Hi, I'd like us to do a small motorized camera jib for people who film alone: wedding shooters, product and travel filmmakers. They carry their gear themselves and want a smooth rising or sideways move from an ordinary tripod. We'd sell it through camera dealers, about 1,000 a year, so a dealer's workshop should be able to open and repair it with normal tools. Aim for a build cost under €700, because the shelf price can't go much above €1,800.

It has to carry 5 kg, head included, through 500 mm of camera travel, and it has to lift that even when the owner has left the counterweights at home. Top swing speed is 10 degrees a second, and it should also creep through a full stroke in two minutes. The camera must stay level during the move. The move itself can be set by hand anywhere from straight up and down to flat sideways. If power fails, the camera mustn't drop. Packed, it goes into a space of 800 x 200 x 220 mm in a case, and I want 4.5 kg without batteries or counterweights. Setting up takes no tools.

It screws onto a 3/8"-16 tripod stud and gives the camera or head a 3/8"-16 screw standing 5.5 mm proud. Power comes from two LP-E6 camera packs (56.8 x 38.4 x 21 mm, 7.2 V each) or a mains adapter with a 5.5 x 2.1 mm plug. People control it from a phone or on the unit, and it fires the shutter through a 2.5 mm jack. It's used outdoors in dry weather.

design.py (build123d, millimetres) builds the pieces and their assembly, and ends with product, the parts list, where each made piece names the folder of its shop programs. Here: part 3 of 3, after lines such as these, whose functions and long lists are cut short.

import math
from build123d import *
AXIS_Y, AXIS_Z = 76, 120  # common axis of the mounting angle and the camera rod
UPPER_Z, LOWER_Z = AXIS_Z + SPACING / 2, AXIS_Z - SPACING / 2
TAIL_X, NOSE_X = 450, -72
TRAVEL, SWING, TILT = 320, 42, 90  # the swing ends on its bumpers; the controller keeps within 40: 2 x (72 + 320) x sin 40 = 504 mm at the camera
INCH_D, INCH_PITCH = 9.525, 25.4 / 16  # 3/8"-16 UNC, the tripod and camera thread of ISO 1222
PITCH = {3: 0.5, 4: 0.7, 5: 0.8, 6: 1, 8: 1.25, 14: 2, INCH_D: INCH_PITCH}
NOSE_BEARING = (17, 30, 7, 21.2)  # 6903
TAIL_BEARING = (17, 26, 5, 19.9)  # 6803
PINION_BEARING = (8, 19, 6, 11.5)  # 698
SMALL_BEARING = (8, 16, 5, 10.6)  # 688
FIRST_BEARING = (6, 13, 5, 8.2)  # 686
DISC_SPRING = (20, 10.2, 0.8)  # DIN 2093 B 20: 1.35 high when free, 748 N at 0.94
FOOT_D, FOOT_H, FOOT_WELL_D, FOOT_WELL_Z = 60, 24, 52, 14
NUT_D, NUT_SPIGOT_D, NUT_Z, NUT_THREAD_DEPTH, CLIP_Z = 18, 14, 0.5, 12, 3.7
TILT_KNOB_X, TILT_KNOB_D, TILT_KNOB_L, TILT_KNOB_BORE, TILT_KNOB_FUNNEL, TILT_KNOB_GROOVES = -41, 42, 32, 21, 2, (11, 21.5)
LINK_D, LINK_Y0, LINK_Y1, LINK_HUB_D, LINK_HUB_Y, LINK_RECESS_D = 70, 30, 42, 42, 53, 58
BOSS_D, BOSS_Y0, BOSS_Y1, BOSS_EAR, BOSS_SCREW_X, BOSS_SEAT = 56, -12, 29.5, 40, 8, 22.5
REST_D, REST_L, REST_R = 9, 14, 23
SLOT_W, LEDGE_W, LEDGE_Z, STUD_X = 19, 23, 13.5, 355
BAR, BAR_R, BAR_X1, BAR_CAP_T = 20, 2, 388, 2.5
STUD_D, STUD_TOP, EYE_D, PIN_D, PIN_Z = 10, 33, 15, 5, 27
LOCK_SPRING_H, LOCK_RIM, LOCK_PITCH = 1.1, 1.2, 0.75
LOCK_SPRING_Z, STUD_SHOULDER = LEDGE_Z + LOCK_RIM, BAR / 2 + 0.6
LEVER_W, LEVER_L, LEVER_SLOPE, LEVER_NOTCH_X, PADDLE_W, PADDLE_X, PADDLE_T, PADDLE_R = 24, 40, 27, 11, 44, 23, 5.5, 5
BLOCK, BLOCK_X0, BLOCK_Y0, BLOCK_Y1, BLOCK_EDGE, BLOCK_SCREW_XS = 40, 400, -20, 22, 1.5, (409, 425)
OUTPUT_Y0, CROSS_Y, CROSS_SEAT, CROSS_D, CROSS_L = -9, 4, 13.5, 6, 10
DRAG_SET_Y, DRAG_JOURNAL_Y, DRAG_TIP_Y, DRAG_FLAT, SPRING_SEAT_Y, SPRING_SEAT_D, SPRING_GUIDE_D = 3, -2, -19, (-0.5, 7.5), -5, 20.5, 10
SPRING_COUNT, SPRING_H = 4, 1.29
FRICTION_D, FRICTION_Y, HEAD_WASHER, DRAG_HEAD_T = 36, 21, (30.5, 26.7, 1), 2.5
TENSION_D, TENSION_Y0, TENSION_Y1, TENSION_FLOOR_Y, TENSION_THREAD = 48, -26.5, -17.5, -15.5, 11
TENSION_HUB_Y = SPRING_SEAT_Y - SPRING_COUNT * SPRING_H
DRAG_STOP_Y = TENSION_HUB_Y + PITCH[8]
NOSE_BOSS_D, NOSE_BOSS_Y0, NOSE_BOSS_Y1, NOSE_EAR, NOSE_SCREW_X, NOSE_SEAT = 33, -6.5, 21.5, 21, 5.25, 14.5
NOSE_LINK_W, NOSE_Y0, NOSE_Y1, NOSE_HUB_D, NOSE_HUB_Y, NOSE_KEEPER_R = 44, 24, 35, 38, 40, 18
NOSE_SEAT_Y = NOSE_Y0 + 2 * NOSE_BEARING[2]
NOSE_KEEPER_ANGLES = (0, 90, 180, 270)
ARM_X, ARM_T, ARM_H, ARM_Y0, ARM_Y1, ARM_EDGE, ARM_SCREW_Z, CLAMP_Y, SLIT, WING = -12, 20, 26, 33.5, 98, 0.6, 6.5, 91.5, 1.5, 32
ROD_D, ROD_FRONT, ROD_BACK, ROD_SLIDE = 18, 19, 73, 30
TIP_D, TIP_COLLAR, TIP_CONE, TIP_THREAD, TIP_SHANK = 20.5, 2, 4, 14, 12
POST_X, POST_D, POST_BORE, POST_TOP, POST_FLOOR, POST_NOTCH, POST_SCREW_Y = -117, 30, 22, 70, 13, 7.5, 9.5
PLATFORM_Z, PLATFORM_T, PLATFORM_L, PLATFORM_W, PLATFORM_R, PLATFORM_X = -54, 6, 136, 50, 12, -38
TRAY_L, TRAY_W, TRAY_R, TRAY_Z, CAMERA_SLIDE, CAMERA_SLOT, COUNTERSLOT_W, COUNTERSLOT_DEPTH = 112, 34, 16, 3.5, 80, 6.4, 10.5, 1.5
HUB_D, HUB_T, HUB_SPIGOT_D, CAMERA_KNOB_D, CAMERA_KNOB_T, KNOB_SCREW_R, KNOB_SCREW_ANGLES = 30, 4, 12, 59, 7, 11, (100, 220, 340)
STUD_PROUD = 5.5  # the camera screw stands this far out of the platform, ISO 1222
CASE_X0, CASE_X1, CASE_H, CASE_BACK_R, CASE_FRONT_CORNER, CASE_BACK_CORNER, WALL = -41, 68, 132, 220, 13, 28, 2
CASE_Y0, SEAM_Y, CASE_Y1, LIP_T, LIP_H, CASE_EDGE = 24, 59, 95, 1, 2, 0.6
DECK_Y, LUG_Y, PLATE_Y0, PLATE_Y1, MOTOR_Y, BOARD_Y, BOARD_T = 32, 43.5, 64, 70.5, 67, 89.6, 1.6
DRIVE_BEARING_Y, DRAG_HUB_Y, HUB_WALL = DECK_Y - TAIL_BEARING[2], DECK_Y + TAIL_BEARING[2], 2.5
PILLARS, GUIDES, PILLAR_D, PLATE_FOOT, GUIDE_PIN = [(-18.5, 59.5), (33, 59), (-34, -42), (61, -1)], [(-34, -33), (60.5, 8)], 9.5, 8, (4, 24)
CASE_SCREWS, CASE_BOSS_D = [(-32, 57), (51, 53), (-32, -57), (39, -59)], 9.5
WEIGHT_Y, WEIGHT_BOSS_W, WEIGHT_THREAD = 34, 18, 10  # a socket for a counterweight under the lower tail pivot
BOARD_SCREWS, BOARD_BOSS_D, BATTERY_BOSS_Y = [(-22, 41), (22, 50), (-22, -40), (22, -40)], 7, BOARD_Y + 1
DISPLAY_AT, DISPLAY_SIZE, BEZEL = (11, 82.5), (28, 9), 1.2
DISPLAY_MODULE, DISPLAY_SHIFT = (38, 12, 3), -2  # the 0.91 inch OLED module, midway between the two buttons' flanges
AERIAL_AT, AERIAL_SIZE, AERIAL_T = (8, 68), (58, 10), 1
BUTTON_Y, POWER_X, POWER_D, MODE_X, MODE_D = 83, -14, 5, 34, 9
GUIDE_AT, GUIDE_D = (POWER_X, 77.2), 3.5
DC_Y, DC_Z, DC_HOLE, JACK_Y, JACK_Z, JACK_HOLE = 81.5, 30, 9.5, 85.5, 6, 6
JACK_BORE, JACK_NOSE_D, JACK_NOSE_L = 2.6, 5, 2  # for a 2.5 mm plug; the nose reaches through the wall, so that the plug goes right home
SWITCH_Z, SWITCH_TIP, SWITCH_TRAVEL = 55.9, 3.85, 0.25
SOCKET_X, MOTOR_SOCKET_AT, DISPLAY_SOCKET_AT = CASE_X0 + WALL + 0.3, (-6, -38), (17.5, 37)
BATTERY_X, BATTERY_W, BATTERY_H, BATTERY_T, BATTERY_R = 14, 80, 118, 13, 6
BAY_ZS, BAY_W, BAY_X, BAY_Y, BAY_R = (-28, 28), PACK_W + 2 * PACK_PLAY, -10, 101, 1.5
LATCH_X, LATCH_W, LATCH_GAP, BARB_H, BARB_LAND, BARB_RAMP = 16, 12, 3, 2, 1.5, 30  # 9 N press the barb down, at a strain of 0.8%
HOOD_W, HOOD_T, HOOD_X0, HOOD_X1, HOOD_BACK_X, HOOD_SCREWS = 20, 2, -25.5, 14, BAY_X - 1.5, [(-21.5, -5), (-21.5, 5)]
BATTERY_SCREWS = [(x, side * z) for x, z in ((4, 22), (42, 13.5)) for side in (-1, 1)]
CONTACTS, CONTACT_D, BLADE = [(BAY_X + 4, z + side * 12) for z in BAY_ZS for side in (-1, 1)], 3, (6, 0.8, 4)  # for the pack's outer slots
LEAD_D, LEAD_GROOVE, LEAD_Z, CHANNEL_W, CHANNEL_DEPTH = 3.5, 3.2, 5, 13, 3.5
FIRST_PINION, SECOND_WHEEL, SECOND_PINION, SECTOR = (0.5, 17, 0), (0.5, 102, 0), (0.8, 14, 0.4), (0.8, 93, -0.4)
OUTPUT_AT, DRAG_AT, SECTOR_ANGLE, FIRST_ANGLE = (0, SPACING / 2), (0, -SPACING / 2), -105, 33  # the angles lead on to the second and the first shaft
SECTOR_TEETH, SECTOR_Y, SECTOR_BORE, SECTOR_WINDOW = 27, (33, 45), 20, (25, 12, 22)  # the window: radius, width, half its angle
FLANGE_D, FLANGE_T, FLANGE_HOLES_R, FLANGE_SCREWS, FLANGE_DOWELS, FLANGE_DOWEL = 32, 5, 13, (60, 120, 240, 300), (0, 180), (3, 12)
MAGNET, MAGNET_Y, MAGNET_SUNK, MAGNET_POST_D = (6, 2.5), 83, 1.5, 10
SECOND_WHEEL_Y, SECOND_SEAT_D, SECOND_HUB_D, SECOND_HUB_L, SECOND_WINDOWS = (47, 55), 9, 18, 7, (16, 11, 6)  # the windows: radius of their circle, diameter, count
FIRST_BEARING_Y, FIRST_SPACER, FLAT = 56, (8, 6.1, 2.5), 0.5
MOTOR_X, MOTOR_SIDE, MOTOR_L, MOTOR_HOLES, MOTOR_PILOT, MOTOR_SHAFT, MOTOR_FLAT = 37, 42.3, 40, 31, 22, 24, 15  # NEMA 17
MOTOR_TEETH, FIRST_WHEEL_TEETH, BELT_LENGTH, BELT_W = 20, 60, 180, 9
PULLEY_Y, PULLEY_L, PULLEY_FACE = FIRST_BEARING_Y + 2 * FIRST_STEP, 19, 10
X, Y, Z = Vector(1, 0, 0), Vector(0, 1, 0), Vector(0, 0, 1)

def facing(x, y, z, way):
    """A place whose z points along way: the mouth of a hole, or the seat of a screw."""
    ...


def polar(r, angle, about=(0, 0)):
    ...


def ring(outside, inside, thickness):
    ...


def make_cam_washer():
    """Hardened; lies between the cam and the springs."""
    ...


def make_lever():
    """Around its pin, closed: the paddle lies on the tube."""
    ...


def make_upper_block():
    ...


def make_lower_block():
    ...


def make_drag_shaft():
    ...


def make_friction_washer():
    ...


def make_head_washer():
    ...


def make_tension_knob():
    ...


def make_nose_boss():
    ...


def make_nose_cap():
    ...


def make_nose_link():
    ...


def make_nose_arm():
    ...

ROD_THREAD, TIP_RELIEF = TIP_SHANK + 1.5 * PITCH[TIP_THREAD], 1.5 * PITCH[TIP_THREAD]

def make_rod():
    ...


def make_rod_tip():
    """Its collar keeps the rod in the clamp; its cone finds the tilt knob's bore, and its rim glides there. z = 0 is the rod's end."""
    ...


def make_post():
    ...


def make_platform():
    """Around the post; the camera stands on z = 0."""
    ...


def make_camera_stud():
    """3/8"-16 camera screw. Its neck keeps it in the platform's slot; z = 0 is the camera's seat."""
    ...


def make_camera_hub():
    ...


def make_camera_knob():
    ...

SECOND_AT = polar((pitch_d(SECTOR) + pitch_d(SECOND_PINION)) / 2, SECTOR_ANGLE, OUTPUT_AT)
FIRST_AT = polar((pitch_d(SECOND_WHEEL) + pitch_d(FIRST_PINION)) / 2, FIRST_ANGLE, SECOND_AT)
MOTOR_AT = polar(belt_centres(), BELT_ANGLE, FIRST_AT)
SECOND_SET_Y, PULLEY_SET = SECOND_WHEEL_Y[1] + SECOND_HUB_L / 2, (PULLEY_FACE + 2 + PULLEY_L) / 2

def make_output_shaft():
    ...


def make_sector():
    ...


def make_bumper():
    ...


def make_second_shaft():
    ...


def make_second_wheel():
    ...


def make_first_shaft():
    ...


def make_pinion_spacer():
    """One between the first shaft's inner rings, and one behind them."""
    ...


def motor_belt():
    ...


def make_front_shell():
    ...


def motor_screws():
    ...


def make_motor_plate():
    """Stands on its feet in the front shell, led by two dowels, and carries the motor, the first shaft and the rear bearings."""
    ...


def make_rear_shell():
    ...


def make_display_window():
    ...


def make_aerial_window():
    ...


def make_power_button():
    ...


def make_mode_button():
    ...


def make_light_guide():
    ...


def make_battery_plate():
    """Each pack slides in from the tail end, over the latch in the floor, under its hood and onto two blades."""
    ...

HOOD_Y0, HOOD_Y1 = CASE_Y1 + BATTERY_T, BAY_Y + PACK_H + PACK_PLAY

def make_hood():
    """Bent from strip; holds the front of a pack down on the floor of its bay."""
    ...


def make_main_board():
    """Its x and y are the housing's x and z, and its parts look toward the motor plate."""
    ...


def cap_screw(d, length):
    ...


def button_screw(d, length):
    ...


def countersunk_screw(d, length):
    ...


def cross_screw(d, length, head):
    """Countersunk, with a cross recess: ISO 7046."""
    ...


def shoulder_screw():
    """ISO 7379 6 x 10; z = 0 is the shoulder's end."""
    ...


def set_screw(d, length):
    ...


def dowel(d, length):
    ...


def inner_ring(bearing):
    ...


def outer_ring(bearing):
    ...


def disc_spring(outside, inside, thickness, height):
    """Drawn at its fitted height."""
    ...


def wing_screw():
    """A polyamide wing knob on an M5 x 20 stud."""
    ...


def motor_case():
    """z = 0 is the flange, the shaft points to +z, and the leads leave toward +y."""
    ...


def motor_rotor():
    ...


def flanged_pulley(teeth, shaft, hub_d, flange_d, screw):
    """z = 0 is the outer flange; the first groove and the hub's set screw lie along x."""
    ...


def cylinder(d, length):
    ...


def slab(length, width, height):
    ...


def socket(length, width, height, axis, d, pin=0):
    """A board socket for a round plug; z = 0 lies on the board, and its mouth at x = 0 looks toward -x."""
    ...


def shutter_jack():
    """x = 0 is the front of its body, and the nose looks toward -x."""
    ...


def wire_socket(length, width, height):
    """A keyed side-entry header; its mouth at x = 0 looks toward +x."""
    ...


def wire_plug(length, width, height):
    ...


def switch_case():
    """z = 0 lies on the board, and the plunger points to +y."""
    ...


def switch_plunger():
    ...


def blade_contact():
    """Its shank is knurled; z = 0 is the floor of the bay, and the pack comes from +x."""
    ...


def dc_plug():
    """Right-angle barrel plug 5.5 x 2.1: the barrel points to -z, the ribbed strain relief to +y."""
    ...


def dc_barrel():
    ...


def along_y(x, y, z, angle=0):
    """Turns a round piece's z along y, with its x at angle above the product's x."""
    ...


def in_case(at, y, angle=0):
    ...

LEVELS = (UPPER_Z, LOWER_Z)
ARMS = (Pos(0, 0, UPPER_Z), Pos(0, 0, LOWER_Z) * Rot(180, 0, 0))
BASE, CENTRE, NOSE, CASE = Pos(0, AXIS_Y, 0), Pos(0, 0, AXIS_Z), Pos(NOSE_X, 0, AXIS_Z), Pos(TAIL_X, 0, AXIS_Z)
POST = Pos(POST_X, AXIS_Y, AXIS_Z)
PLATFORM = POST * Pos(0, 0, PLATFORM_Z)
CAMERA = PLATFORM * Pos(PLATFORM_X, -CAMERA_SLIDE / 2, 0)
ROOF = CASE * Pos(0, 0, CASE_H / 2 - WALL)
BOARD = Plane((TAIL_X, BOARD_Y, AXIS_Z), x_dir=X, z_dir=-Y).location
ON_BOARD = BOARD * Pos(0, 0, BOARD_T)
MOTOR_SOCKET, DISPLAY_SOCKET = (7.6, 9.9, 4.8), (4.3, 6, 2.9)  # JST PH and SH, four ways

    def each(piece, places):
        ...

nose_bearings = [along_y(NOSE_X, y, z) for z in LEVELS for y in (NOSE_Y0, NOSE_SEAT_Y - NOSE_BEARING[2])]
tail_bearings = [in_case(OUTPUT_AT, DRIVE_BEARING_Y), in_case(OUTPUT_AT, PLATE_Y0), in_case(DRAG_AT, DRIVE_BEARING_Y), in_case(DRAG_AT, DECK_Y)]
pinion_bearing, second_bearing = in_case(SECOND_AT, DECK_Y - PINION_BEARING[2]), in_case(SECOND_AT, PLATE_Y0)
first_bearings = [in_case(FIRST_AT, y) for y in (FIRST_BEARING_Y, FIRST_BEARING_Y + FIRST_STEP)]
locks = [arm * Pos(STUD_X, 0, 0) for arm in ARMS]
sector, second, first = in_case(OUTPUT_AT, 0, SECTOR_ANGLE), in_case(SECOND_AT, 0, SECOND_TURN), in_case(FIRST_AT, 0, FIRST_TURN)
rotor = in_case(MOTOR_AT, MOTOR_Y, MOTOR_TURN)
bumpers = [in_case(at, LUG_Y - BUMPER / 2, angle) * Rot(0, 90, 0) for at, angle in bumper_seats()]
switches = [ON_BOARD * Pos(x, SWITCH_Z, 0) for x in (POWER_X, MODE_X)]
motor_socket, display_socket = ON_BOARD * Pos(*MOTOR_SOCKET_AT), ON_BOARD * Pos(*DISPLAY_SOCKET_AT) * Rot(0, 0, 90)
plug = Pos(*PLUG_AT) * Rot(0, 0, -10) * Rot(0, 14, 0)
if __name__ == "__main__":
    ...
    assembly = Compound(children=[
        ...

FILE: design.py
        *each(disc_spring(*DISC_SPRING, LOCK_SPRING_H), [lock * facing(0, 0, LOCK_SPRING_Z + (1 - s) * LOCK_SPRING_H, s * Z) for lock in locks for s in (1, -1)]),  # Lock spring
        *each(make_cam_washer(), locks),  # Cam washer
        *each(make_lever(), [lock * Pos(0, 0, PIN_Z) for lock in locks]),  # Lever
        *each(dowel(PIN_D, LEVER_W), [lock * facing(0, -LEVER_W / 2, PIN_Z, Y) for lock in locks]),  # Lever pin

        Pos(TAIL_X, 0, UPPER_Z) * make_upper_block(),  # Upper block-1
        Pos(TAIL_X, 0, LOWER_Z) * make_lower_block(),  # Lower block-1
        *each(countersunk_screw(4, 10), [arm * facing(x, 0, s * BLOCK / 2, s * Z) for arm in ARMS for s in (1, -1) for x in BLOCK_SCREW_XS]),  # Block screw
        facing(TAIL_X + CROSS_SEAT - CROSS_L, CROSS_Y, UPPER_Z, X) * shoulder_screw(),  # Output screw-1
        in_case(DRAG_AT, 0, 90) * make_drag_shaft(),  # Drag shaft-1
        Pos(TAIL_X, DRAG_SET_Y, LOWER_Z + TAIL_BEARING[0] / 2 + 11) * set_screw(6, 12),  # Drag set screw-1
        in_case(DRAG_AT, FRICTION_Y) * make_friction_washer(),  # Friction washer-1
        in_case(DRAG_AT, DRAG_HUB_Y) * make_head_washer(),  # Head washer-1
        *each(disc_spring(*DISC_SPRING, SPRING_H), [facing(TAIL_X, SPRING_SEAT_Y - (k + k % 2) * SPRING_H, LOWER_Z, Y if k % 2 else -Y) for k in range(SPRING_COUNT)]),  # Disc spring
        in_case(DRAG_AT, 0) * make_tension_knob(),  # Tension knob-1
        *each(make_nose_boss(), [along_y(NOSE_X, 0, z) for z in LEVELS]),  # Nose boss
        *each(cap_screw(4, 12), [arm * facing(NOSE_X + x, 0, s * NOSE_SEAT, s * Z) for arm in ARMS for s in (1, -1) for x in (-NOSE_SCREW_X, NOSE_SCREW_X)]),  # Nose boss screw
        NOSE * make_nose_link(),  # Nose link-1
        *each(outer_ring(NOSE_BEARING), nose_bearings),  # Nose bearing outer
        *each(inner_ring(NOSE_BEARING), nose_bearings),  # Nose bearing inner
        *each(button_screw(4, 6), [facing(u, NOSE_Y0, v, -Y) for z in LEVELS for u, v in (polar(NOSE_KEEPER_R, a, (NOSE_X, z)) for a in NOSE_KEEPER_ANGLES)]),  # Nose keeper
        *each(make_nose_cap(), [along_y(NOSE_X, NOSE_SEAT_Y, z) for z in LEVELS]),  # Nose cap
        NOSE * Pos(ARM_X, 0, 0) * make_nose_arm(),  # Nose arm-1
        *each(cap_screw(5, 16), [NOSE * facing(ARM_X, NOSE_Y0 + 5.5, z, -Y) for z in (-ARM_SCREW_Z, ARM_SCREW_Z)]),  # Arm screw
        NOSE * Pos(ARM_X, CLAMP_Y, -ARM_H / 2) * Rot(180, 0, 0) * wing_screw(),  # Wing screw-1
        POST * Rot(0, 90, 0) * make_rod(),  # Rod-1
        POST * facing(ROD_BACK, 0, 0, X) * make_rod_tip(),  # Rod tip-1
        POST * make_post(),  # Post-1
        POST * facing(0, -POST_D / 2 + 0.5, 0, -Y) * cross_screw(4, 20, 8),  # Rod screw-1
        PLATFORM * make_platform(),  # Platform-1
        *each(countersunk_screw(4, 16), [PLATFORM * facing(0, y, 0, -Z) for y in (-POST_SCREW_Y, POST_SCREW_Y)]),  # Platform screw
        CAMERA * make_camera_stud(),  # Camera stud-1
        CAMERA * Pos(0, 0, TRAY_Z) * make_camera_hub(),  # Camera hub-1
        CAMERA * Pos(0, 0, TRAY_Z + HUB_T) * make_camera_knob(),  # Camera knob-1
        *each(cross_screw(3, 10, 5.6), [CAMERA * Pos(*polar(KNOB_SCREW_R, a), TRAY_Z + HUB_T + CAMERA_KNOB_T - 0.2) for a in KNOB_SCREW_ANGLES]),  # Knob screw
        CASE * make_front_shell(),  # Front shell-1
        *each(outer_ring(TAIL_BEARING), tail_bearings),  # Tail bearing outer
        *each(inner_ring(TAIL_BEARING), tail_bearings),  # Tail bearing inner
        *each(dowel(*GUIDE_PIN), [in_case(at, SEAM_Y - GUIDE_PIN[1] / 2) for at in GUIDES]),  # Guide dowel
        *each(make_bumper(), bumpers),  # Bumper
        in_case(OUTPUT_AT, 0) * make_output_shaft(),  # Output shaft-1
        sector * make_sector(),  # Sector-1
        *each(dowel(*FLANGE_DOWEL), [sector * Pos(*polar(FLANGE_HOLES_R, a), SECTOR_Y[1] + FLANGE_T - FLANGE_DOWEL[1]) for a in FLANGE_DOWELS]),  # Sector dowel
        *each(cap_screw(3, 12), [sector * Pos(*polar(FLANGE_HOLES_R, a), SECTOR_Y[1] + FLANGE_T) for a in FLANGE_SCREWS]),  # Sector screw
        in_case(OUTPUT_AT, MAGNET_Y) * cylinder(*MAGNET),  # Encoder magnet-1
        second * make_second_shaft(),  # Second shaft-1
        second * make_second_wheel(),  # Second wheel-1
        second * facing(SECOND_SEAT_D / 2 - FLAT + 5, 0, SECOND_SET_Y, X) * set_screw(4, 5),  # Second set screw-1
        pinion_bearing * outer_ring(PINION_BEARING),  # Pinion bearing outer-1
        pinion_bearing * inner_ring(PINION_BEARING),  # Pinion bearing inner-1
        second_bearing * outer_ring(SMALL_BEARING),  # Second bearing outer-1
        second_bearing * inner_ring(SMALL_BEARING),  # Second bearing inner-1
        first * make_first_shaft(),  # First shaft-1
        *each(outer_ring(FIRST_BEARING), first_bearings),  # First bearing outer
        *each(inner_ring(FIRST_BEARING), first_bearings),  # First bearing inner
        *each(make_pinion_spacer(), [bearing * Pos(0, 0, FIRST_BEARING[2]) for bearing in first_bearings]),  # Pinion spacer
        first * Pos(0, 0, PULLEY_Y) * flanged_pulley(FIRST_WHEEL_TEETH, FIRST_BEARING[0], 20, 42, 4),  # First wheel-1
        first * facing(FIRST_BEARING[0] / 2 - FLAT + 5, 0, PULLEY_Y + PULLEY_SET, X) * set_screw(4, 5),  # Wheel set screw-1
        CASE * motor_belt(),  # Motor belt-1
        CASE * make_motor_plate(),  # Motor plate-1
        *each(cap_screw(3, 16), [in_case(at, PLATE_Y1 - 3.5) for at in PILLARS]),  # Plate screw
        in_case(MOTOR_AT, MOTOR_Y) * motor_case(),  # Motor stator-1
        rotor * motor_rotor(),  # Motor rotor-1
        *each(ring(7, 3.2, 0.5), [in_case(at, PLATE_Y1) for at in motor_screws()]),  # Motor washer
        *each(cap_screw(3, 8), [in_case(at, PLATE_Y1 + 0.5) for at in motor_screws()]),  # Motor screw
        rotor * Pos(0, 0, PULLEY_Y - MOTOR_Y) * flanged_pulley(MOTOR_TEETH, 5, 16, 16, 3),  # Motor pulley-1
        rotor * facing(7, 0, PULLEY_Y - MOTOR_Y + PULLEY_SET, X) * set_screw(3, 5),  # Motor set screw-1
        CASE * make_rear_shell(),  # Rear shell-1
        *each(countersunk_screw(3, 30), [in_case(at, CASE_Y1) for at in CASE_SCREWS]),  # Case screw
        ROOF * Pos(*DISPLAY_AT) * make_display_window(),  # Display window-1
        ROOF * Pos(*DISPLAY_AT) * Pos(DISPLAY_SHIFT, 0, -DISPLAY_MODULE[2]) * slab(*DISPLAY_MODULE),  # Display-1
        ROOF * Pos(*AERIAL_AT, WALL - AERIAL_T) * make_aerial_window(),  # Aerial window-1
        ROOF * Pos(POWER_X, BUTTON_Y) * make_power_button(),  # Power button-1
        ROOF * Pos(MODE_X, BUTTON_Y) * make_mode_button(),  # Mode button-1
        ROOF * Pos(*GUIDE_AT) * make_light_guide(),  # Light guide-1
        BOARD * make_main_board(),  # Main board-1
        *each(button_screw(3, 6), [ON_BOARD * Pos(*at) for at in BOARD_SCREWS]),  # Board screw
        *each(switch_case(), switches),  # Switch
        *each(switch_plunger(), switches),  # Switch plunger
        ON_BOARD * Pos(SOCKET_X, DC_Z) * socket(14.5, 9, 11, BOARD_Y - BOARD_T - DC_Y, 6.3, 2),  # DC socket-1
        ON_BOARD * Pos(SOCKET_X, JACK_Z) * shutter_jack(),  # Shutter jack-1
        motor_socket * wire_socket(*MOTOR_SOCKET),  # Motor socket-1
        motor_socket * wire_plug(*MOTOR_SOCKET),  # Motor plug-1
        display_socket * wire_socket(*DISPLAY_SOCKET),  # Display socket-1
        display_socket * wire_plug(*DISPLAY_SOCKET),  # Display plug-1
        CASE * make_battery_plate(),  # Battery plate-1
        *each(countersunk_screw(3, 10), [in_case(at, BAY_Y) for at in BATTERY_SCREWS]),  # Battery plate screw
        *each(blade_contact(), [in_case(at, BAY_Y) for at in CONTACTS]),  # Battery contact
        *each(make_hood(), [CASE * Pos(0, 0, z) for z in BAY_ZS]),  # Hood
        *each(button_screw(3, 12), [in_case((x, bay + z), HOOD_Y0 + HOOD_T) for bay in BAY_ZS for x, z in HOOD_SCREWS]),  # Hood screw
        plug * dc_plug(),  # DC plug-1
        plug * dc_barrel(),  # DC barrel-1
    ])

    def copies(name, *numbers):
        """copies("Shoe", 3, 4): from the first number to the last; one number: from 1 to it."""
        first, last = numbers if len(numbers) == 2 else (1, *numbers)
        return [f"{name}-{n}" for n in range(first, last + 1)]

    def made(material, finish, *names):
        return {name: {"folder": name.lower().replace(" ", "_"), "material": material, "finish": finish} for name in names}

    def bought(what, *names, **more):
        return {name: {"bought": what, **more} for name in names}

    def thread(d, start, end, male=False, pitch=None):
        return {"male": male, "d": d, "pitch": pitch or PITCH[d], "from": list(start), "to": list(end)}

    def shank(d, z0, z1, pitch=None):
        return [thread(d, (0, 0, z0), (0, 0, z1), True, pitch)]

    def socket_thread(d, z0, z1):
        return [thread(d, (0, 0, z0), (0, 0, z1))]

    BLACK, STEEL, BRIGHT = "#1b1b1d anodised aluminium", "stainless steel", "aluminium"
    pieces = {
        **made("aluminium 6061-T6", BLACK, "Foot", "Foot knob", "Upright", "Tilt knob", "Centre link", "Upper boss", "Lower boss", "Main cap", "Upper block", "Lower block",
               "Tension knob", "Nose boss", "Nose cap", "Nose link", "Nose arm", "Post", "Platform", "Camera knob", "Front shell", "Rear shell", "Tilt axle", "Tilt sleeve"),
        **made("aluminium 6063-T6", BLACK, "Tube"),
        **made("aluminium 7075-T6", BLACK, "Lever"),
        **made("stainless steel 420", STEEL, "Cam washer"),
        **made("aluminium 5052-H32", BLACK, "Hood"),
        **made("aluminium 6061-T6", BRIGHT, "Bar", "Rod", "Motor plate", "Inner spacer", "Outer spacer", "Pinion spacer"),
        **made("aluminium 7075-T6", BRIGHT, "Output shaft"),
        **made("aluminium 7075-T6", "#55524a anodised aluminium", "Second wheel"),
        **made("alloy steel 42CrMo4", "blackened steel", "Sector"),
        **made("case-hardening steel 16MnCr5", "steel", "First shaft", "Second shaft"),
        **made("stainless steel 303", STEEL, "Tripod nut", "Rest pin", "Lock eye", "Lock washer", "Drag shaft", "Camera hub", "Camera stud"),
        **made("free-cutting steel 11SMnPb30", "blackened steel", "Lock stud"),
        **made("acetal (POM)", "black plastic", "Collar", "Plug", "Shoe", "Power button", "Mode button", "Battery plate", "Rod tip"),
        **made("phenolic laminate", "dark brown plastic", "Friction washer", "Head washer"),
        **made("rubber NBR", "black rubber", "Bar cap", "Bumper"),
        **made("acrylic", "#141a2e plastic", "Display window"),
        **made("acrylic", "black plastic", "Aerial window"),
        **made("acrylic", "clear", "Light guide"),
        **made("FR4", "green", "Main board"),
        **bought("ISO4762 M3x8", "Motor screw"),
        **bought("ISO4762 M3x12", "Sector screw"),
        **bought("ISO4762 M3x16", "Plate screw"),
        **bought("ISO4762 M4x12", "Boss screw", "Nose boss screw", finish=STEEL),
        **bought("ISO4762 M4x16", "Foot screw", finish=STEEL),
        **bought("ISO4762 M5x16", "Sleeve screw", "Arm screw", finish=STEEL),
        **bought("shoulder screw 6 x 10, M5, ISO 7379, 12.9", "Output screw", material="alloy steel 12.9", finish="blackened steel", grams=5.9, threads=shank(5, -2.4, -9.5)),
        **bought("ISO7380 M3x6", "Board screw"),
        **bought("ISO7380 M3x12", "Hood screw", finish=STEEL),
        **bought("ISO7380 M4x5", "Main keeper", finish=STEEL),
        **bought("ISO7380 M4x6", "Nose keeper", finish=STEEL),
        **bought("ISO7380 M8x55", "Tilt screw", finish="blackened steel"),
        **bought("ROD M8x30", "Tilt stud", finish=STEEL),
        **bought("ISO10642 M3x10", "Battery plate screw", finish=STEEL),
        **bought("ISO10642 M3x30", "Case screw", finish=STEEL),
        **bought("ISO10642 M4x10", "Block screw", finish=STEEL),
        **bought("ISO10642 M4x16", "Platform screw", finish=STEEL),
        **bought("ISO10642 M5x16", "Cap screw", finish=STEEL),
        **bought("countersunk screw ISO 7046 M4 x 20", "Rod screw", material="steel", finish="blackened steel", grams=1.9, threads=shank(4, -2, -20)),
        **bought("countersunk screw ISO 7046 M3 x 10", "Knob screw", material="stainless steel 304", finish=STEEL, grams=0.6, threads=shank(3, -1.3, -10)),
        **bought("wing knob 32, polyamide on a steel stud M5 x 20", "Wing screw", material="steel", finish="black plastic", grams=9.5, threads=shank(5, 0, -20)),
        **bought("ISO4026 M3x5", "Motor set screw"),
        **bought("ISO4026 M4x5", "Second set screw", "Wheel set screw"),
        **bought("ISO4026 M4x10", "Foot set screw"),
        **bought("ISO4026 M6x12", "Drag set screw", finish=STEEL),
        **bought("hardened dowel pin 4 m6 x 10, steel, ISO 8734", "Tilt stop", material="hardened steel, 60 HRC", finish="steel", grams=1),
        **bought("hardened dowel pin 3 m6 x 12, steel, ISO 8734", "Sector dowel", material="hardened steel, 60 HRC", finish="steel", grams=0.7),
        **bought("ISO2338 4x24", "Guide dowel"),
        **bought("ISO2338 5x12", "Axle dowel"),
        **bought("ISO2338 5x24", "Lever pin", finish=STEEL),
        **bought("ISO7089 M3", "Motor washer"),
        **bought("thrust washer 22 x 38 x 1.5, steel-backed bronze and PTFE, ISO 6525", "Thrust washer", material="steel", finish="#4a4a48 plastic", grams=8.5),
        **bought("shaft circlip DIN 471 18 x 1.2, groove 17 x 1.3", "Circlip", material="spring steel", finish="blackened steel", grams=1.1, flexible=True),
        **bought("disc spring DIN 2093 B, 20 x 10.2 x 0.8, 1.35 free, 748 N", "Disc spring", "Lock spring", material="spring steel", finish="blackened steel", grams=1.5, flexible=True),
        **bought("BEARING 6804", "Main bearing outer", "Main bearing inner"),
        **bought("BEARING 6903", "Nose bearing outer", "Nose bearing inner"),
        **bought("BEARING 6803", "Tail bearing outer", "Tail bearing inner"),
        **bought("BEARING 698", "Pinion bearing outer", "Pinion bearing inner"),
        **bought("BEARING 688", "Second bearing outer", "Second bearing inner"),
        **bought("BEARING 686", "First bearing outer", "First bearing inner"),
        **bought("circular bubble level 10 x 6", "Bubble level", material="acrylic", finish="#b9d84a plastic", grams=0.5),
        **bought("timing belt round-tooth 2 mm, 9 wide, endless, 180 long, 90 teeth", "Motor belt", material="rubber", finish="black rubber", grams=2.4),
        **bought("timing pulley GT2, 20 teeth, 9 mm belt, bore 5", "Motor pulley", material="aluminium", finish=BRIGHT, grams=7, threads=[thread(3, (2.5, 0, PULLEY_SET), (8, 0, PULLEY_SET))]),
        **bought("timing pulley GT2, 60 teeth, 9 mm belt, bore 6", "First wheel", material="aluminium", finish=BRIGHT, grams=41, threads=[thread(4, (3, 0, PULLEY_SET), (10, 0, PULLEY_SET))]),
        **bought("NEMA stepper motor 17, 42 x 40, D shaft 5, 0.42 N m, 1.7 A", "Motor stator", material="steel", finish="blackened steel", grams=220,
                 threads=[thread(3, (x - MOTOR_AT[0], z - MOTOR_AT[1], 0), (x - MOTOR_AT[0], z - MOTOR_AT[1], -4.5)) for x, z in motor_screws()]),
        **bought("NEMA stepper motor 17, 42 x 40, D shaft 5, 0.42 N m, 1.7 A", "Motor rotor", material="steel", finish="steel", grams=60),
        **bought("diametric encoder magnet 6 x 2.5", "Encoder magnet", material="neodymium", finish="nickel", grams=0.5),
        **bought("OLED display module 0.91 inch 128 x 32, I2C, 3.3 V 20 mA", "Display", material="glass", finish="black plastic", grams=2),
        **bought("angled tact switch PTS645, 12 V 50 mA", "Switch", "Switch plunger", material="PA6", finish="black plastic", grams=0.3),
        **bought("DC socket 5.5 x 2.1 for boards, 24 V 2.5 A", "DC socket", material="PBT-GF30", finish="black plastic", grams=1.5),
        **bought("jack socket 2.5 mm stereo for boards", "Shutter jack", material="PBT-GF30", finish="black plastic", grams=0.6),
        **bought("header JST PH 4 way, 2 A", "Motor socket", material="PA6", finish="white plastic", grams=0.3),
        **bought("crimp plug JST PH 4 way, 2 A", "Motor plug", material="PA6", finish="white plastic", grams=0.3),
        **bought("header JST SH 4 way, 1 A", "Display socket", material="PA6", finish="white plastic", grams=0.1),
        **bought("crimp plug JST SH 4 way, 1 A", "Display plug", material="PA6", finish="white plastic", grams=0.1),
        **bought("press-in blade contact 6 x 4 x 0.8, knurled shank 3, 3 A", "Battery contact", material="brass", finish="gold", grams=0.35),
        **bought("moulded right-angle DC plug 5.5 x 2.1, 24 V 3 A", "DC plug", material="PVC", finish="black plastic", grams=3),
        **bought("moulded right-angle DC plug 5.5 x 2.1, 24 V 3 A", "DC barrel", material="brass", finish="nickel", grams=1.5),
    }
    for name, threads in {
        "Lock stud": shank(8, 0.5 - BAR / 2, STUD_SHOULDER - 1.5, LOCK_PITCH), "Bar": [thread(8, (STUD_X, 0, BAR / 2), (STUD_X, 0, -BAR / 2), pitch=LOCK_PITCH)],
        "Rest pin": shank(5, -7.5, -1.5), "Lower boss": [thread(5, (0, REST_R, BOSS_Y0), (0, REST_R, BOSS_Y0 + 8.5))],
        "Drag shaft": shank(8, DRAG_TIP_Y, DRAG_STOP_Y - 2), "Tension knob": socket_thread(8, TENSION_HUB_Y, TENSION_HUB_Y - TENSION_THREAD),
        "Rod tip": shank(TIP_THREAD, -TIP_SHANK, -TIP_RELIEF), "Rod": socket_thread(TIP_THREAD, ROD_BACK, ROD_BACK - ROD_THREAD),
        "Front shell": [thread(INCH_D, (DRAG_AT[0], WEIGHT_Y, -CASE_H / 2), (DRAG_AT[0], WEIGHT_Y, WEIGHT_THREAD - CASE_H / 2))],
        "Camera stud": shank(6, TRAY_Z, TRAY_Z + HUB_T + 3) + shank(INCH_D, -STUD_PROUD, COUNTERSLOT_DEPTH - 0.3), "Camera hub": socket_thread(6, 0, HUB_T + 2.8),
        "Tripod nut": socket_thread(INCH_D, NUT_Z, NUT_Z + NUT_THREAD_DEPTH),
    }.items():
        pieces[name]["threads"] = threads

    def tube_set(n):
        return [f"{name}-{n}" for name in ("Tube", "Collar", "Plug", "Inner spacer", "Main cap", "Cap screw")] + copies("Main bearing inner", 2 * n - 1, 2 * n) + \
            copies("Tail bearing inner", 2 * n - 1, 2 * n) + copies("Boss screw", 4 * n - 3, 4 * n) + copies("Block screw", 4 * n - 3, 4 * n)

    def bar_set(n):
        return [f"{name}-{n}" for name in ("Bar", "Bar cap", "Lock stud", "Lock eye", "Lock washer", "Cam washer", "Lever pin", "Nose boss", "Nose cap")] + [f"Cap screw-{n + 2}"] + \
            [c for name in ("Shoe", "Lock spring", "Nose bearing inner") for c in copies(name, 2 * n - 1, 2 * n)] + copies("Nose boss screw", 4 * n - 3, 4 * n)

    bodies = {
        "base": ["Foot-1", "Upright-1", "Tilt axle-1", "Tilt stop-1", "Tilt screw-1", "Tilt stud-1", *copies("Foot screw", 4), *copies("Axle dowel", 2)],
        "tripod nut": ["Tripod nut-1", "Circlip-1", "Foot knob-1", "Foot set screw-1", "Bubble level-1"],
        "tilt knob": ["Tilt knob-1"],
        "centre": ["Tilt sleeve-1", "Thrust washer-1", "Centre link-1", *copies("Sleeve screw", 3), *copies("Main bearing outer", 4), *copies("Outer spacer", 2), *copies("Main keeper", 6)],
        "upper tube": [*tube_set(1), "Upper boss-1", "Upper block-1", "Output screw-1", "Output shaft-1", "Sector-1", *copies("Sector dowel", 2), *copies("Sector screw", 4), "Encoder magnet-1"],
        "lower tube": [*tube_set(2), "Lower boss-1", "Rest pin-1", "Lower block-1", "Drag shaft-1", "Drag set screw-1", "Friction washer-1", "Head washer-1", *copies("Disc spring", SPRING_COUNT)],
        "tension knob": ["Tension knob-1"],
        "upper bar": bar_set(1),
        "lower bar": bar_set(2),
        "upper lever": ["Lever-1"],
        "lower lever": ["Lever-2"],
        "nose": ["Nose link-1", "Nose arm-1", *copies("Arm screw", 2), *copies("Nose bearing outer", 4), *copies("Nose keeper", 8)],
        "wing screw": ["Wing screw-1"],
        "platform": ["Rod-1", "Rod tip-1", "Post-1", "Rod screw-1", "Platform-1", *copies("Platform screw", 2)],
        "camera screw": ["Camera stud-1", "Camera hub-1", "Camera knob-1", *copies("Knob screw", 3)],
        "housing": [*[f"{name}-1" for name in ("Front shell", "Rear shell", "Motor plate", "Motor stator", "Motor belt", "Pinion bearing outer", "Second bearing outer",
                                                "Display window", "Display", "Aerial window", "Light guide", "Main board", "DC socket", "Shutter jack", "Motor socket", "Motor plug",
                                                "Display socket", "Display plug", "Battery plate", "DC plug", "DC barrel")],
                    *[c for name in ("First bearing outer", "Guide dowel", "Bumper", "Switch", "Hood") for c in copies(name, 2)],
                    *[c for name in ("Tail bearing outer", "Plate screw", "Motor screw", "Motor washer", "Case screw", "Board screw", "Battery plate screw", "Battery contact", "Hood screw") for c in copies(name, 4)]],
        "second shaft": ["Second shaft-1", "Second wheel-1", "Second set screw-1", "Pinion bearing inner-1", "Second bearing inner-1"],
        "first shaft": ["First shaft-1", *copies("Pinion spacer", 2), "First wheel-1", "Wheel set screw-1", *copies("First bearing inner", 2)],
        "rotor": ["Motor rotor-1", "Motor pulley-1", "Motor set screw-1"],
        "power button": ["Power button-1", "Switch plunger-1"],
        "mode button": ["Mode button-1", "Switch plunger-2"],
    }

    joins = [
        ["Bubble level-1", "Foot knob-1", "glue"], ["Tilt stop-1", "Tilt axle-1", "press"],
        *[[pin, holder, "press"] for name, holder in (("Axle dowel", "Tilt axle-1"), ("Guide dowel", "Front shell-1"), ("Sector dowel", "Sector-1"), ("Sector dowel", "Output shaft-1")) for pin in copies(name, 2)],
        *[[f"{a}-{n}", f"{b}-{n}", how] for n in (1, 2) for a, b, how in (("Plug", "Collar", "press"), ("Bar cap", "Bar", "glue"), ("Lever pin", "Lock stud", "press"))],
        ["Encoder magnet-1", "Output shaft-1", "glue"], *[[bumper, "Front shell-1", "glue"] for bumper in copies("Bumper", 2)],
        # retaining compound
        ["Second wheel-1", "Second shaft-1", "glue"],
        *[[outer, "Front shell-1", "glue"] for outer in ("Tail bearing outer-1", *copies("Tail bearing outer", 3, 4), "Pinion bearing outer-1")],
        *[[outer, "Motor plate-1", "glue"] for outer in ("Tail bearing outer-2", "Second bearing outer-1", *copies("First bearing outer", 2))],
        # threadlocker, on the threads that a turning or shaking piece would undo
        *[[f"{screw}-1", f"{nut}-1", "glue"] for screw, nut in (("Tilt stud", "Tilt axle"), ("Camera stud", "Camera hub"), ("Wheel set screw", "First wheel"), ("Second set screw", "Second wheel"), ("Output screw", "Output shaft"),
                                                                ("Foot set screw", "Foot knob"), ("Drag set screw", "Lower block"), ("Motor set screw", "Motor pulley"), ("Rest pin", "Lower boss"))],
        *[[screw, "Sector-1", "glue"] for screw in copies("Sector screw", 4)],
        *[[f"Lock stud-{n}", f"Bar-{n}", "glue"] for n in (1, 2)],
        *[[screw, boss, "glue"] for screw, boss in zip(copies("Cap screw", 4), ("Upper boss-1", "Lower boss-1", *copies("Nose boss", 2)))],
        *[[f"{name}-1", "Rear shell-1", "glue"] for name in ("Display window", "Display", "Aerial window", "Light guide")],
        *[[part, "Main board-1", "solder"] for part in ("DC socket-1", "Shutter jack-1", "Motor socket-1", "Display socket-1", *copies("Switch", 2))],
        ["Motor plug-1", "Motor socket-1", "press"], ["Display plug-1", "Display socket-1", "press"],  # keyed plugs with a friction latch, pulled by hand
        *[[part, "Battery plate-1", "press"] for part in copies("Battery contact", 4)],
    ]

    def case_point(at, y):
        return [TAIL_X + at[0], y, AXIS_Z + at[1]]

    def joint(name, kind, on, moves, at, axis, span=None, **more):
        return {"name": name, "type": kind, "on": on, "moves": moves, "at": list(at), "axis": list(axis), **({"range": list(span)} if span else {}), **more}

    LEVER_OPEN, WING_OPEN, ROD_IN = 120, 270, NOSE_X + ARM_X - ARM_T / 2 - POST_X - POST_D / 2
    UNLOCKED, CLOSED = {"upper lever": LEVER_OPEN, "lower lever": LEVER_OPEN}, {"telescope": 0, "lower telescope": 0}
    EXTENDED = {name: TRAVEL for name in CLOSED}
    joints = [
        joint("tripod nut", "hinge", "base", "tripod nut", (0, AXIS_Y, FOOT_WELL_Z), Z, holds_by="hand"),  # held by being tight on the tripod's screw
        joint("tilt knob", "screw", "base", "tilt knob", (TILT_KNOB_X, AXIS_Y, AXIS_Z), -X, (0, 180), pitch=PITCH[8]),  # half a turn frees the cone; ten more take the knob off
        joint("mounting angle", "hinge", "base", "centre", (0, AXIS_Y, AXIS_Z), -X, (0, TILT), after={"tilt knob": 180}, holds_by=["Thrust washer-1", "Tilt knob-1"]),
        joint("swing", "hinge", "centre", "upper tube", (0, LINK_Y1, UPPER_Z), Y, (-SWING, SWING), after=EXTENDED),  # closed, the rod in the tilt knob keeps the arm level
        joint("lower pivot", "hinge", "centre", "lower tube", (0, LINK_Y1, LOWER_Z), Y),
        joint("tail", "hinge", "upper tube", "housing", case_point(OUTPUT_AT, DECK_Y), Y),
        joint("tension knob", "screw", "lower tube", "tension knob", case_point(DRAG_AT, DRAG_TIP_Y), -Y, (-360, 2700), pitch=PITCH[8], comes_out=True),
        joint("telescope", "slide", "upper tube", "upper bar", (0, 0, UPPER_Z), -X, (0, TRAVEL), after={"swing": 0, **UNLOCKED}, holds_by=["Lock washer-1", "Tube-1"]),
        joint("lower telescope", "slide", "lower tube", "lower bar", (0, 0, LOWER_Z), -X, (0, TRAVEL), after={"swing": 0, **UNLOCKED}, holds_by=["Lock washer-2", "Tube-2"]),
        joint("upper lever", "hinge", "upper bar", "upper lever", (STUD_X, 0, UPPER_Z + PIN_Z), -Y, (0, 200), holds_by=["Lever-1", "Cam washer-1"]),
        joint("lower lever", "hinge", "lower bar", "lower lever", (STUD_X, 0, LOWER_Z - PIN_Z), Y, (0, 200), holds_by=["Lever-2", "Cam washer-2"]),
        joint("nose", "hinge", "upper bar", "nose", (NOSE_X, NOSE_Y1, UPPER_Z), Y),
        joint("wing screw", "screw", "nose", "wing screw", (NOSE_X + ARM_X, CLAMP_Y, AXIS_Z), -Z, (0, 9360), pitch=PITCH[5], comes_out=True),
        joint("rod", "turn-slide", "nose", "platform", (NOSE_X + ARM_X, AXIS_Y, AXIS_Z), -X, (-ROD_IN, ROD_SLIDE), after={"wing screw": WING_OPEN, **EXTENDED}, holds_by=["Nose arm-1", "Rod-1"]),
        joint("camera screw", "turn-slide", "platform", "camera screw", CAMERA.position, Y, (0, CAMERA_SLIDE), about=list(Z), holds_by="hand"),  # held by clamping the camera
        joint("second shaft", "hinge", "housing", "second shaft", case_point(SECOND_AT, DECK_Y), Y),
        joint("first shaft", "hinge", "housing", "first shaft", case_point(FIRST_AT, PLATE_Y0), Y),
        joint("rotor", "hinge", "housing", "rotor", case_point(MOTOR_AT, MOTOR_Y), Y),
        *[joint(name, "slide", "housing", name, case_point((x, CASE_H / 2), BUTTON_Y), -Z, (0, SWITCH_TRAVEL), holds_by=[f"Switch-{n}", f"Switch plunger-{n}"])
          for n, name, x in ((1, "power button", POWER_X), (2, "mode button", MODE_X))],
    ]

    stops = [
        *[{"joint": "mounting angle", "at": at, "between": ["Tilt stop-1", "Tilt sleeve-1"]} for at in (0, TILT)],
        *[{"joint": "swing", "at": at, "between": ["Sector-1", bumper]} for at, bumper in zip((SWING, -SWING), copies("Bumper", 2))],
        {"joint": "tension knob", "at": -360, "between": ["Tension knob-1", "Drag shaft-1"]},
        *[{"joint": "rod.slide", "at": at, "between": [piece, "Nose arm-1"]} for at, piece in ((-ROD_IN, "Post-1"), (ROD_SLIDE, "Rod tip-1"))],
        *[{"joint": name, "at": at, "between": [f"Lock washer-{n}", f"Tube-{n}"]} for n, name in enumerate(CLOSED, 1) for at in (0, TRAVEL)],
        *[{"joint": name, "at": 0, "between": [f"Lever-{n}", f"Tube-{n}"]} for n, name in enumerate(UNLOCKED, 1)],
    ]

    couples = [
        {"follows": "second shaft", "drive": "tail", "ratio": SECTOR[1] / SECOND_PINION[1], "between": ["Second shaft-1", "Sector-1"]},
        {"follows": "first shaft", "drive": "second shaft", "ratio": -SECOND_WHEEL[1] / FIRST_PINION[1], "between": ["First shaft-1", "Second wheel-1"]},
        {"follows": "rotor", "drive": "first shaft", "between": ["Motor pulley-1", "First wheel-1"], "belt": "Motor belt-1"},
    ]

    limbs = [{"name": f"latch {n}", "of": "Battery plate-1", "box": [[LATCH_X, CASE_Y1, z - LATCH_W / 2 - 1], [BATTERY_X + BATTERY_W, BAY_Y + BARB_H + 1, z + LATCH_W / 2 + 1]],
              "at": case_point((LATCH_X, z), (CASE_Y1 + CHANNEL_DEPTH + BAY_Y) / 2), "axis": list(-Z), "range": [0, 4]} for n, z in enumerate(BAY_ZS, 1)]

    def lead(d, finish, *points):
        """A wire in the housing through (x, y, z, heading)."""
        return {"d": d, "finish": finish, "through": [["housing", case_point((x, z), y), list(way)] for x, y, z, way in points]}

    def plug_y(header):
        return BOARD_Y - BOARD_T - header[2] / 2

    WAYS, channel_y, contact_x = (-1.5, -0.5, 0.5, 1.5), CASE_Y1 + CHANNEL_DEPTH / 2, CONTACTS[0][0]

    def put(names, way, travel=30, **more):
        return {"put": [names] if isinstance(names, str) else names, "from": list(way), "travel": travel, **more}

    def start(name):
        return {"put": [name]}

    def bearing_in(name, n, way, travel=20):
        return put([f"{name} outer-{n}", f"{name} inner-{n}"], way, travel)

    def arm_group(n, level):
        up = Z if n == 1 else -Z
        screws = lambda name: [put(copies(name, 4 * n - 3, 4 * n - 2), up), put(copies(name, 4 * n - 1, 4 * n), -up)]
        return {"group": f"{level.lower()} arm", "steps": [
            start(f"Tube-{n}"), put(f"Collar-{n}", -X, 40), put(f"Plug-{n}", -Y, 10),
            {"group": f"{level.lower()} slide", "steps": [start(f"Bar-{n}"), put(f"Shoe-{2 * n - 1}", Y if n == 1 else -Y, 10), put(f"Shoe-{2 * n}", -Y if n == 1 else Y, 10)]},
            put(f"@{level.lower()} slide", X, 520), put(f"Lock stud-{n}", up),
            *[put(name, up) for name in (f"Lock washer-{n}", *copies("Lock spring", 2 * n - 1, 2 * n), f"Cam washer-{n}", f"Lock eye-{n}", f"Lever-{n}")],
            put(f"Lever pin-{n}", -Y), put(f"{level} boss-1", Y, 40), *screws("Boss screw"), put(f"{level} block-1", X, 40), *screws("Block screw"),
            put(f"Nose boss-{n}", Y), *screws("Nose boss screw"), put(f"Bar cap-{n}", -X, 10)]}

    order = [
        start("Foot-1"), put("Tripod nut-1", Z), put("Circlip-1", -Z, 10), put("Foot knob-1", Z, 20), put("Foot set screw-1", Y), put("Bubble level-1", Z, 10),
        put("Upright-1", X), put(copies("Foot screw", 4), X),
        {"group": "axle", "steps": [start("Tilt axle-1"), put(copies("Axle dowel", 2), X, 15), put("Tilt stop-1", -X, 15), put("Tilt stud-1", -X, 20)]},
        put("@axle", -X, 20), put("Tilt screw-1", X, 60),
        {"group": "centre", "steps": [
            start("Centre link-1"), *[step for n in (1, 2) for step in (bearing_in("Main bearing", 2 * n, -Y), put([f"Outer spacer-{n}", f"Inner spacer-{n}"], -Y, 20), bearing_in("Main bearing", 2 * n - 1, -Y))],
            put(copies("Main keeper", 6), -Y, 15), put("Tilt sleeve-1", Y, 20), put(copies("Sleeve screw", 3), -Y)]},
        put("@centre", -X, 110), put("Thrust washer-1", -X), put("Tilt knob-1", -X),
        arm_group(2, "Lower"), put("@lower arm", -Y, 40), put("Rest pin-1", -Y, 15), put("Friction washer-1", Y, 10),
        {"group": "drive", "steps": [
            start("Front shell-1"), put(copies("Guide dowel", 2), Y, 20), put(copies("Bumper", 2), Y, 40), *[bearing_in("Tail bearing", n, Y, 45) for n in (1, 3, 4)], bearing_in("Pinion bearing", 1, Y, 45),
            put("Head washer-1", Y, 40), put("Drag shaft-1", Y, 95),
            {"group": "output", "steps": [start("Output shaft-1"), put("Sector-1", -Y, 60), put(copies("Sector screw", 4), Y, 50),
                                          put(copies("Sector dowel", 2), Y, 50), put("Encoder magnet-1", Y, 10)]},  # the dowel holes are drilled and reamed once the screws are tight
            put("@output", Y, 85),
            {"group": "second", "steps": [start("Second shaft-1"), put("Second wheel-1", Y, 30), put("Second set screw-1", second.x_axis.direction, 25)]}, put("@second", Y, 65),
            {"group": "plate", "steps": [
                start("Motor plate-1"), bearing_in("Tail bearing", 2, -Y), bearing_in("Second bearing", 1, -Y),
                {"group": "first", "steps": [start("First shaft-1"), bearing_in("First bearing", 1, Y, 40), put("Pinion spacer-1", Y), bearing_in("First bearing", 2, Y, 30)]},
                put("@first", -Y, 40), put("Pinion spacer-2", Y, 25), put("First wheel-1", Y, 20), put("Wheel set screw-1", first.x_axis.direction, 20),
                {"group": "motor", "steps": [{"put": ["Motor stator-1", "Motor rotor-1"]}, put("Motor pulley-1", Y, 20), put("Motor set screw-1", rotor.x_axis.direction, 10)]},
                put("@motor", -Y, 40), {"put": ["Motor belt-1"], "in_place": "wound"},  # endless: over the motor pulley's flange before the motor's pilot drops into its slot
                put(copies("Motor washer", 4), Y, 20), put(copies("Motor screw", 4), Y, 25)]},
            put("@plate", Y, 65), put(copies("Plate screw", 4), Y, 40),
            {"group": "rear", "steps": [
                start("Rear shell-1"), put("Aerial window-1", Z, 10), put("Display window-1", Z, 10), put("Display-1", -Z, 10), put("Light guide-1", -Z, 10), put(["Power button-1", "Mode button-1"], -Z, 10),
                {"group": "board", "steps": [
                    start("Main board-1"), put(["DC socket-1", "Shutter jack-1", "Motor socket-1", "Display socket-1"], -Y, 15),
                    *[put([f"Switch-{n}", f"Switch plunger-{n}"], -Y, 15) for n in (1, 2)]]},
                {"put": ["@board"], "path": [[JACK_NOSE_L, 0, 0], [0, -40, 0]]},  # onto its bosses, then along them until the jack's nose is in the wall
                put(copies("Board screw", 4), -Y, 40), put("Display plug-1", Z, 5),
                put("Motor plug-1", X, 10)]},  # on its long leads, with the shell held beside the drive
            put("@rear", Y, 40), put(copies("Case screw", 4), Y),
            {"group": "bays", "steps": [start("Battery plate-1"), put(copies("Battery contact", 4), Y, 15), put(["DC plug-1", "DC barrel-1"], Z)]},
            put("@bays", Y, 15), put(copies("Battery plate screw", 4), Y, 20), put(copies("Hood", 2), Y, 10), put(copies("Hood screw", 4), Y, 30)]},
        put("@drive", Y, 50), put("Drag set screw-1", Z, 20), *[put(spring, -Y, 20) for spring in copies("Disc spring", SPRING_COUNT)], put("Tension knob-1", -Y, 20),
        arm_group(1, "Upper"), put("@upper arm", -Y, 45), put("Output screw-1", X),
        {"put": ["Main cap-1"], "path": [[0, 5, 0], [0, 0, 45]]}, {"put": ["Main cap-2"], "path": [[0, 5, 0], [0, 0, -25], [-60, 0, 0]]}, put(copies("Cap screw", 2), Y, 20),
        {"group": "nose", "steps": [
            start("Nose link-1"), *[bearing_in("Nose bearing", n, -Y) for n in (2, 1, 4, 3)], put(copies("Nose keeper", 8), -Y, 15)]},
        put("@nose", Y, 20), put(copies("Nose cap", 2), Y, 15), put(copies("Cap screw", 3, 4), Y, 20),
        {"group": "camera mount", "steps": [
            start("Platform-1"), put("Camera hub-1", Z, 10), put("Camera stud-1", -Z, 20), put("Camera knob-1", Z, 10), put(copies("Knob screw", 3), Z, 15),
            put("Post-1", Z, 10), put(copies("Platform screw", 2), -Z, 20), put("Rod-1", -X, 95), put("Rod screw-1", -Y, 25),
            put("Nose arm-1", X, 60), put("Rod tip-1", X, 20), put("Wing screw-1", -Z, 25)]},
        put("@camera mount", -X, 70), put(copies("Arm screw", 2), -Y),
    ]

    def pose(seconds, swing, reach, **others):
        return {"move": {"swing": swing, "telescope": reach, "lower telescope": reach, **{name.replace("_", " "): value for name, value in others.items()}}, "seconds": seconds}

    product = {
        "name": "Motorized compact camera jib",
        "yearly": 1000,
        "pieces": pieces,
        "bodies": bodies,
        "joins": joins,
        "joints": joints,
        "stops": stops,
        "loops": [{"between": ["housing", "lower tube"], "at": case_point(DRAG_AT, DECK_Y), "axis": list(Y)},
                  {"between": ["nose", "lower bar"], "at": [NOSE_X, NOSE_Y1, LOWER_Z], "axis": list(Y)}],
        "couples": couples,
        "limbs": limbs,
        "tolerances": {"together": [["Output shaft", "Sector"]]},
        "bends": [[f"Disc spring-{SPRING_COUNT}", "Tension knob-1"]],
        # At the driver's 1.2 A the motor gives 0.30 N m: x 119.6 x 0.9 = 32 N m at rest, and 26 at 10 degrees a second (200 rpm).
        # Extended, 5 kg without counterweights ask 14 N m, 0.5 to speed up and 1.2 of drag: 15.7. At 16 N m the belt pulls 22 N of its 39 (33 at the peak), and the sector's teeth bend with 110 MPa.
        "drives": [{"joint": "swing", "by": ["Motor stator-1", "Motor rotor-1"], "rated": 16, "peak": 24, "speed": 10}],
        "tools": [{"on": "Platform-1", "at": list((PLATFORM * Pos(PLATFORM_X, 0, 0)).position), "payload_kg": 5}],
        # Supply: two LP-E6 packs in series, each with its own protection, 14.4 V (or a 9 to 17 V adapter), 1.5 A, by the two-core lead and the DC socket to a 2 A fuse and a reverse diode.
        # VM 14.4 V, clamped by an 18 V suppressor: TMC2226 driver, 1.2 A a phase, by a relay and four wires to the motor; the wires have a loop, so that the open rear shell lies beside the drive.
        # 3.3 V 0.15 A from an AP63203: radio controller, relay, angle sensor, display (four wires).
        # The angle sensor lies on the board over the output shaft's magnet, and reads the arm's angle itself; the shutter jack is isolated.
        # The power button works a push-button latch behind the fuse and the diode, which cuts the whole supply without the controller.
        # Two equal resistors halve the supply's 17 V at most to 8.5 V on the button's switch, which bears 12.
        # There is no brake. Switched off or without supply, the relay shorts both windings, which resist with up to 14 N m, and detent and drag with 3.6: the arm sinks slowly onto a bumper.
        "cables": [
            lead(LEAD_D, "black rubber", (-14, channel_y, LEAD_Z, -X), (-36, channel_y, LEAD_Z, -X), (-63, 106, 16, (-1, 0.9, 1.1)), (-75, 124, 48, (-0.1, 0.25, 1)), (-74, 127, 78, Z),
                 (*(plug * Pos(0, 22, 0)).position - CASE.position, -plug.y_axis.direction)),
            lead(1.2, "red plastic", (contact_x, channel_y, CONTACTS[3][1], (-1, 0, -1)), (-12.5, channel_y, 24, -Z), (-14, channel_y, LEAD_Z + 0.7, (-1, 0, -0.4))),
            lead(1.2, "black plastic", (contact_x, channel_y, CONTACTS[0][1], (-1, 0, 1)), (-12.5, channel_y, -16, Z), (-14, channel_y, LEAD_Z - 0.7, (-1, 0, 0.4))),
            lead(1.2, "blue plastic", (contact_x, channel_y, CONTACTS[1][1], Z), (contact_x, channel_y, CONTACTS[2][1], Z)),
            *[lead(1.2, f"{colour} plastic", (MOTOR_AT[0] + 1.5 * k, MOTOR_Y - MOTOR_L + 5.5, MOTOR_AT[1] - MOTOR_SIDE / 2 - 1, -Z), (34 + 1.5 * k, 40, -60, (-0.6, 1, 0)), (21 + 1.5 * k, 60, -60, Y), (21 + 1.5 * k, 71, -60, Y),
                   (11, 78 + 1.5 * k, -60, -X), (-16, 78 + 1.5 * k, -60, -X), (-22, 78 + 1.5 * k, -54, Z), (-16, 78 + 1.5 * k, -48, X), (6, 78 + 1.5 * k, -50, X), (14 - 1.5 * k, 82, -45, Z),
                   (MOTOR_SOCKET_AT[0] + 10, plug_y(MOTOR_SOCKET), MOTOR_SOCKET_AT[1] - 2 * k, -X), (MOTOR_SOCKET_AT[0] + 1.5, plug_y(MOTOR_SOCKET), MOTOR_SOCKET_AT[1] - 2 * k, -X))
              for k, colour in zip(WAYS, ("black", "green", "red", "blue"))],
            *[lead(0.8, f"{colour} plastic", (DISPLAY_SOCKET_AT[0] + k, DISPLAY_AT[1], CASE_H / 2 - WALL - DISPLAY_MODULE[2], -Z), (DISPLAY_SOCKET_AT[0] + k, plug_y(DISPLAY_SOCKET), DISPLAY_SOCKET_AT[1] + 1.5, -Z))
              for k, colour in zip(WAYS, ("black", "red", "yellow", "blue"))],
        ],
        "order": order,
        "show": [
            pose(0.4, 0, 0, upper_lever=LEVER_OPEN, lower_lever=LEVER_OPEN, wing_screw=WING_OPEN), pose(1.2, 0, TRAVEL, **{"rod.turn": 180}), pose(0.4, 0, TRAVEL, upper_lever=0, lower_lever=0, wing_screw=0),
            pose(1, 38, TRAVEL), pose(1.8, -38, TRAVEL), pose(0.8, 0, TRAVEL, tilt_knob=180, wing_screw=WING_OPEN), pose(1, 0, TRAVEL, mounting_angle=TILT, **{"rod.turn": 90}),
            pose(1, 30, TRAVEL, tilt_knob=0, wing_screw=0),
        ],
        "carries": [{"on": ["Platform-1"], "newtons": 49}],
        "spec": {"grams": 4500, "volts": 14.4, "mates": [["Tripod nut-1", "3/8-16"], ["Camera stud-1", "3/8-16"], ["Front shell-1", "3/8-16"]]},
        "stands": False,
        "mounted": ["Foot-1"],
    }
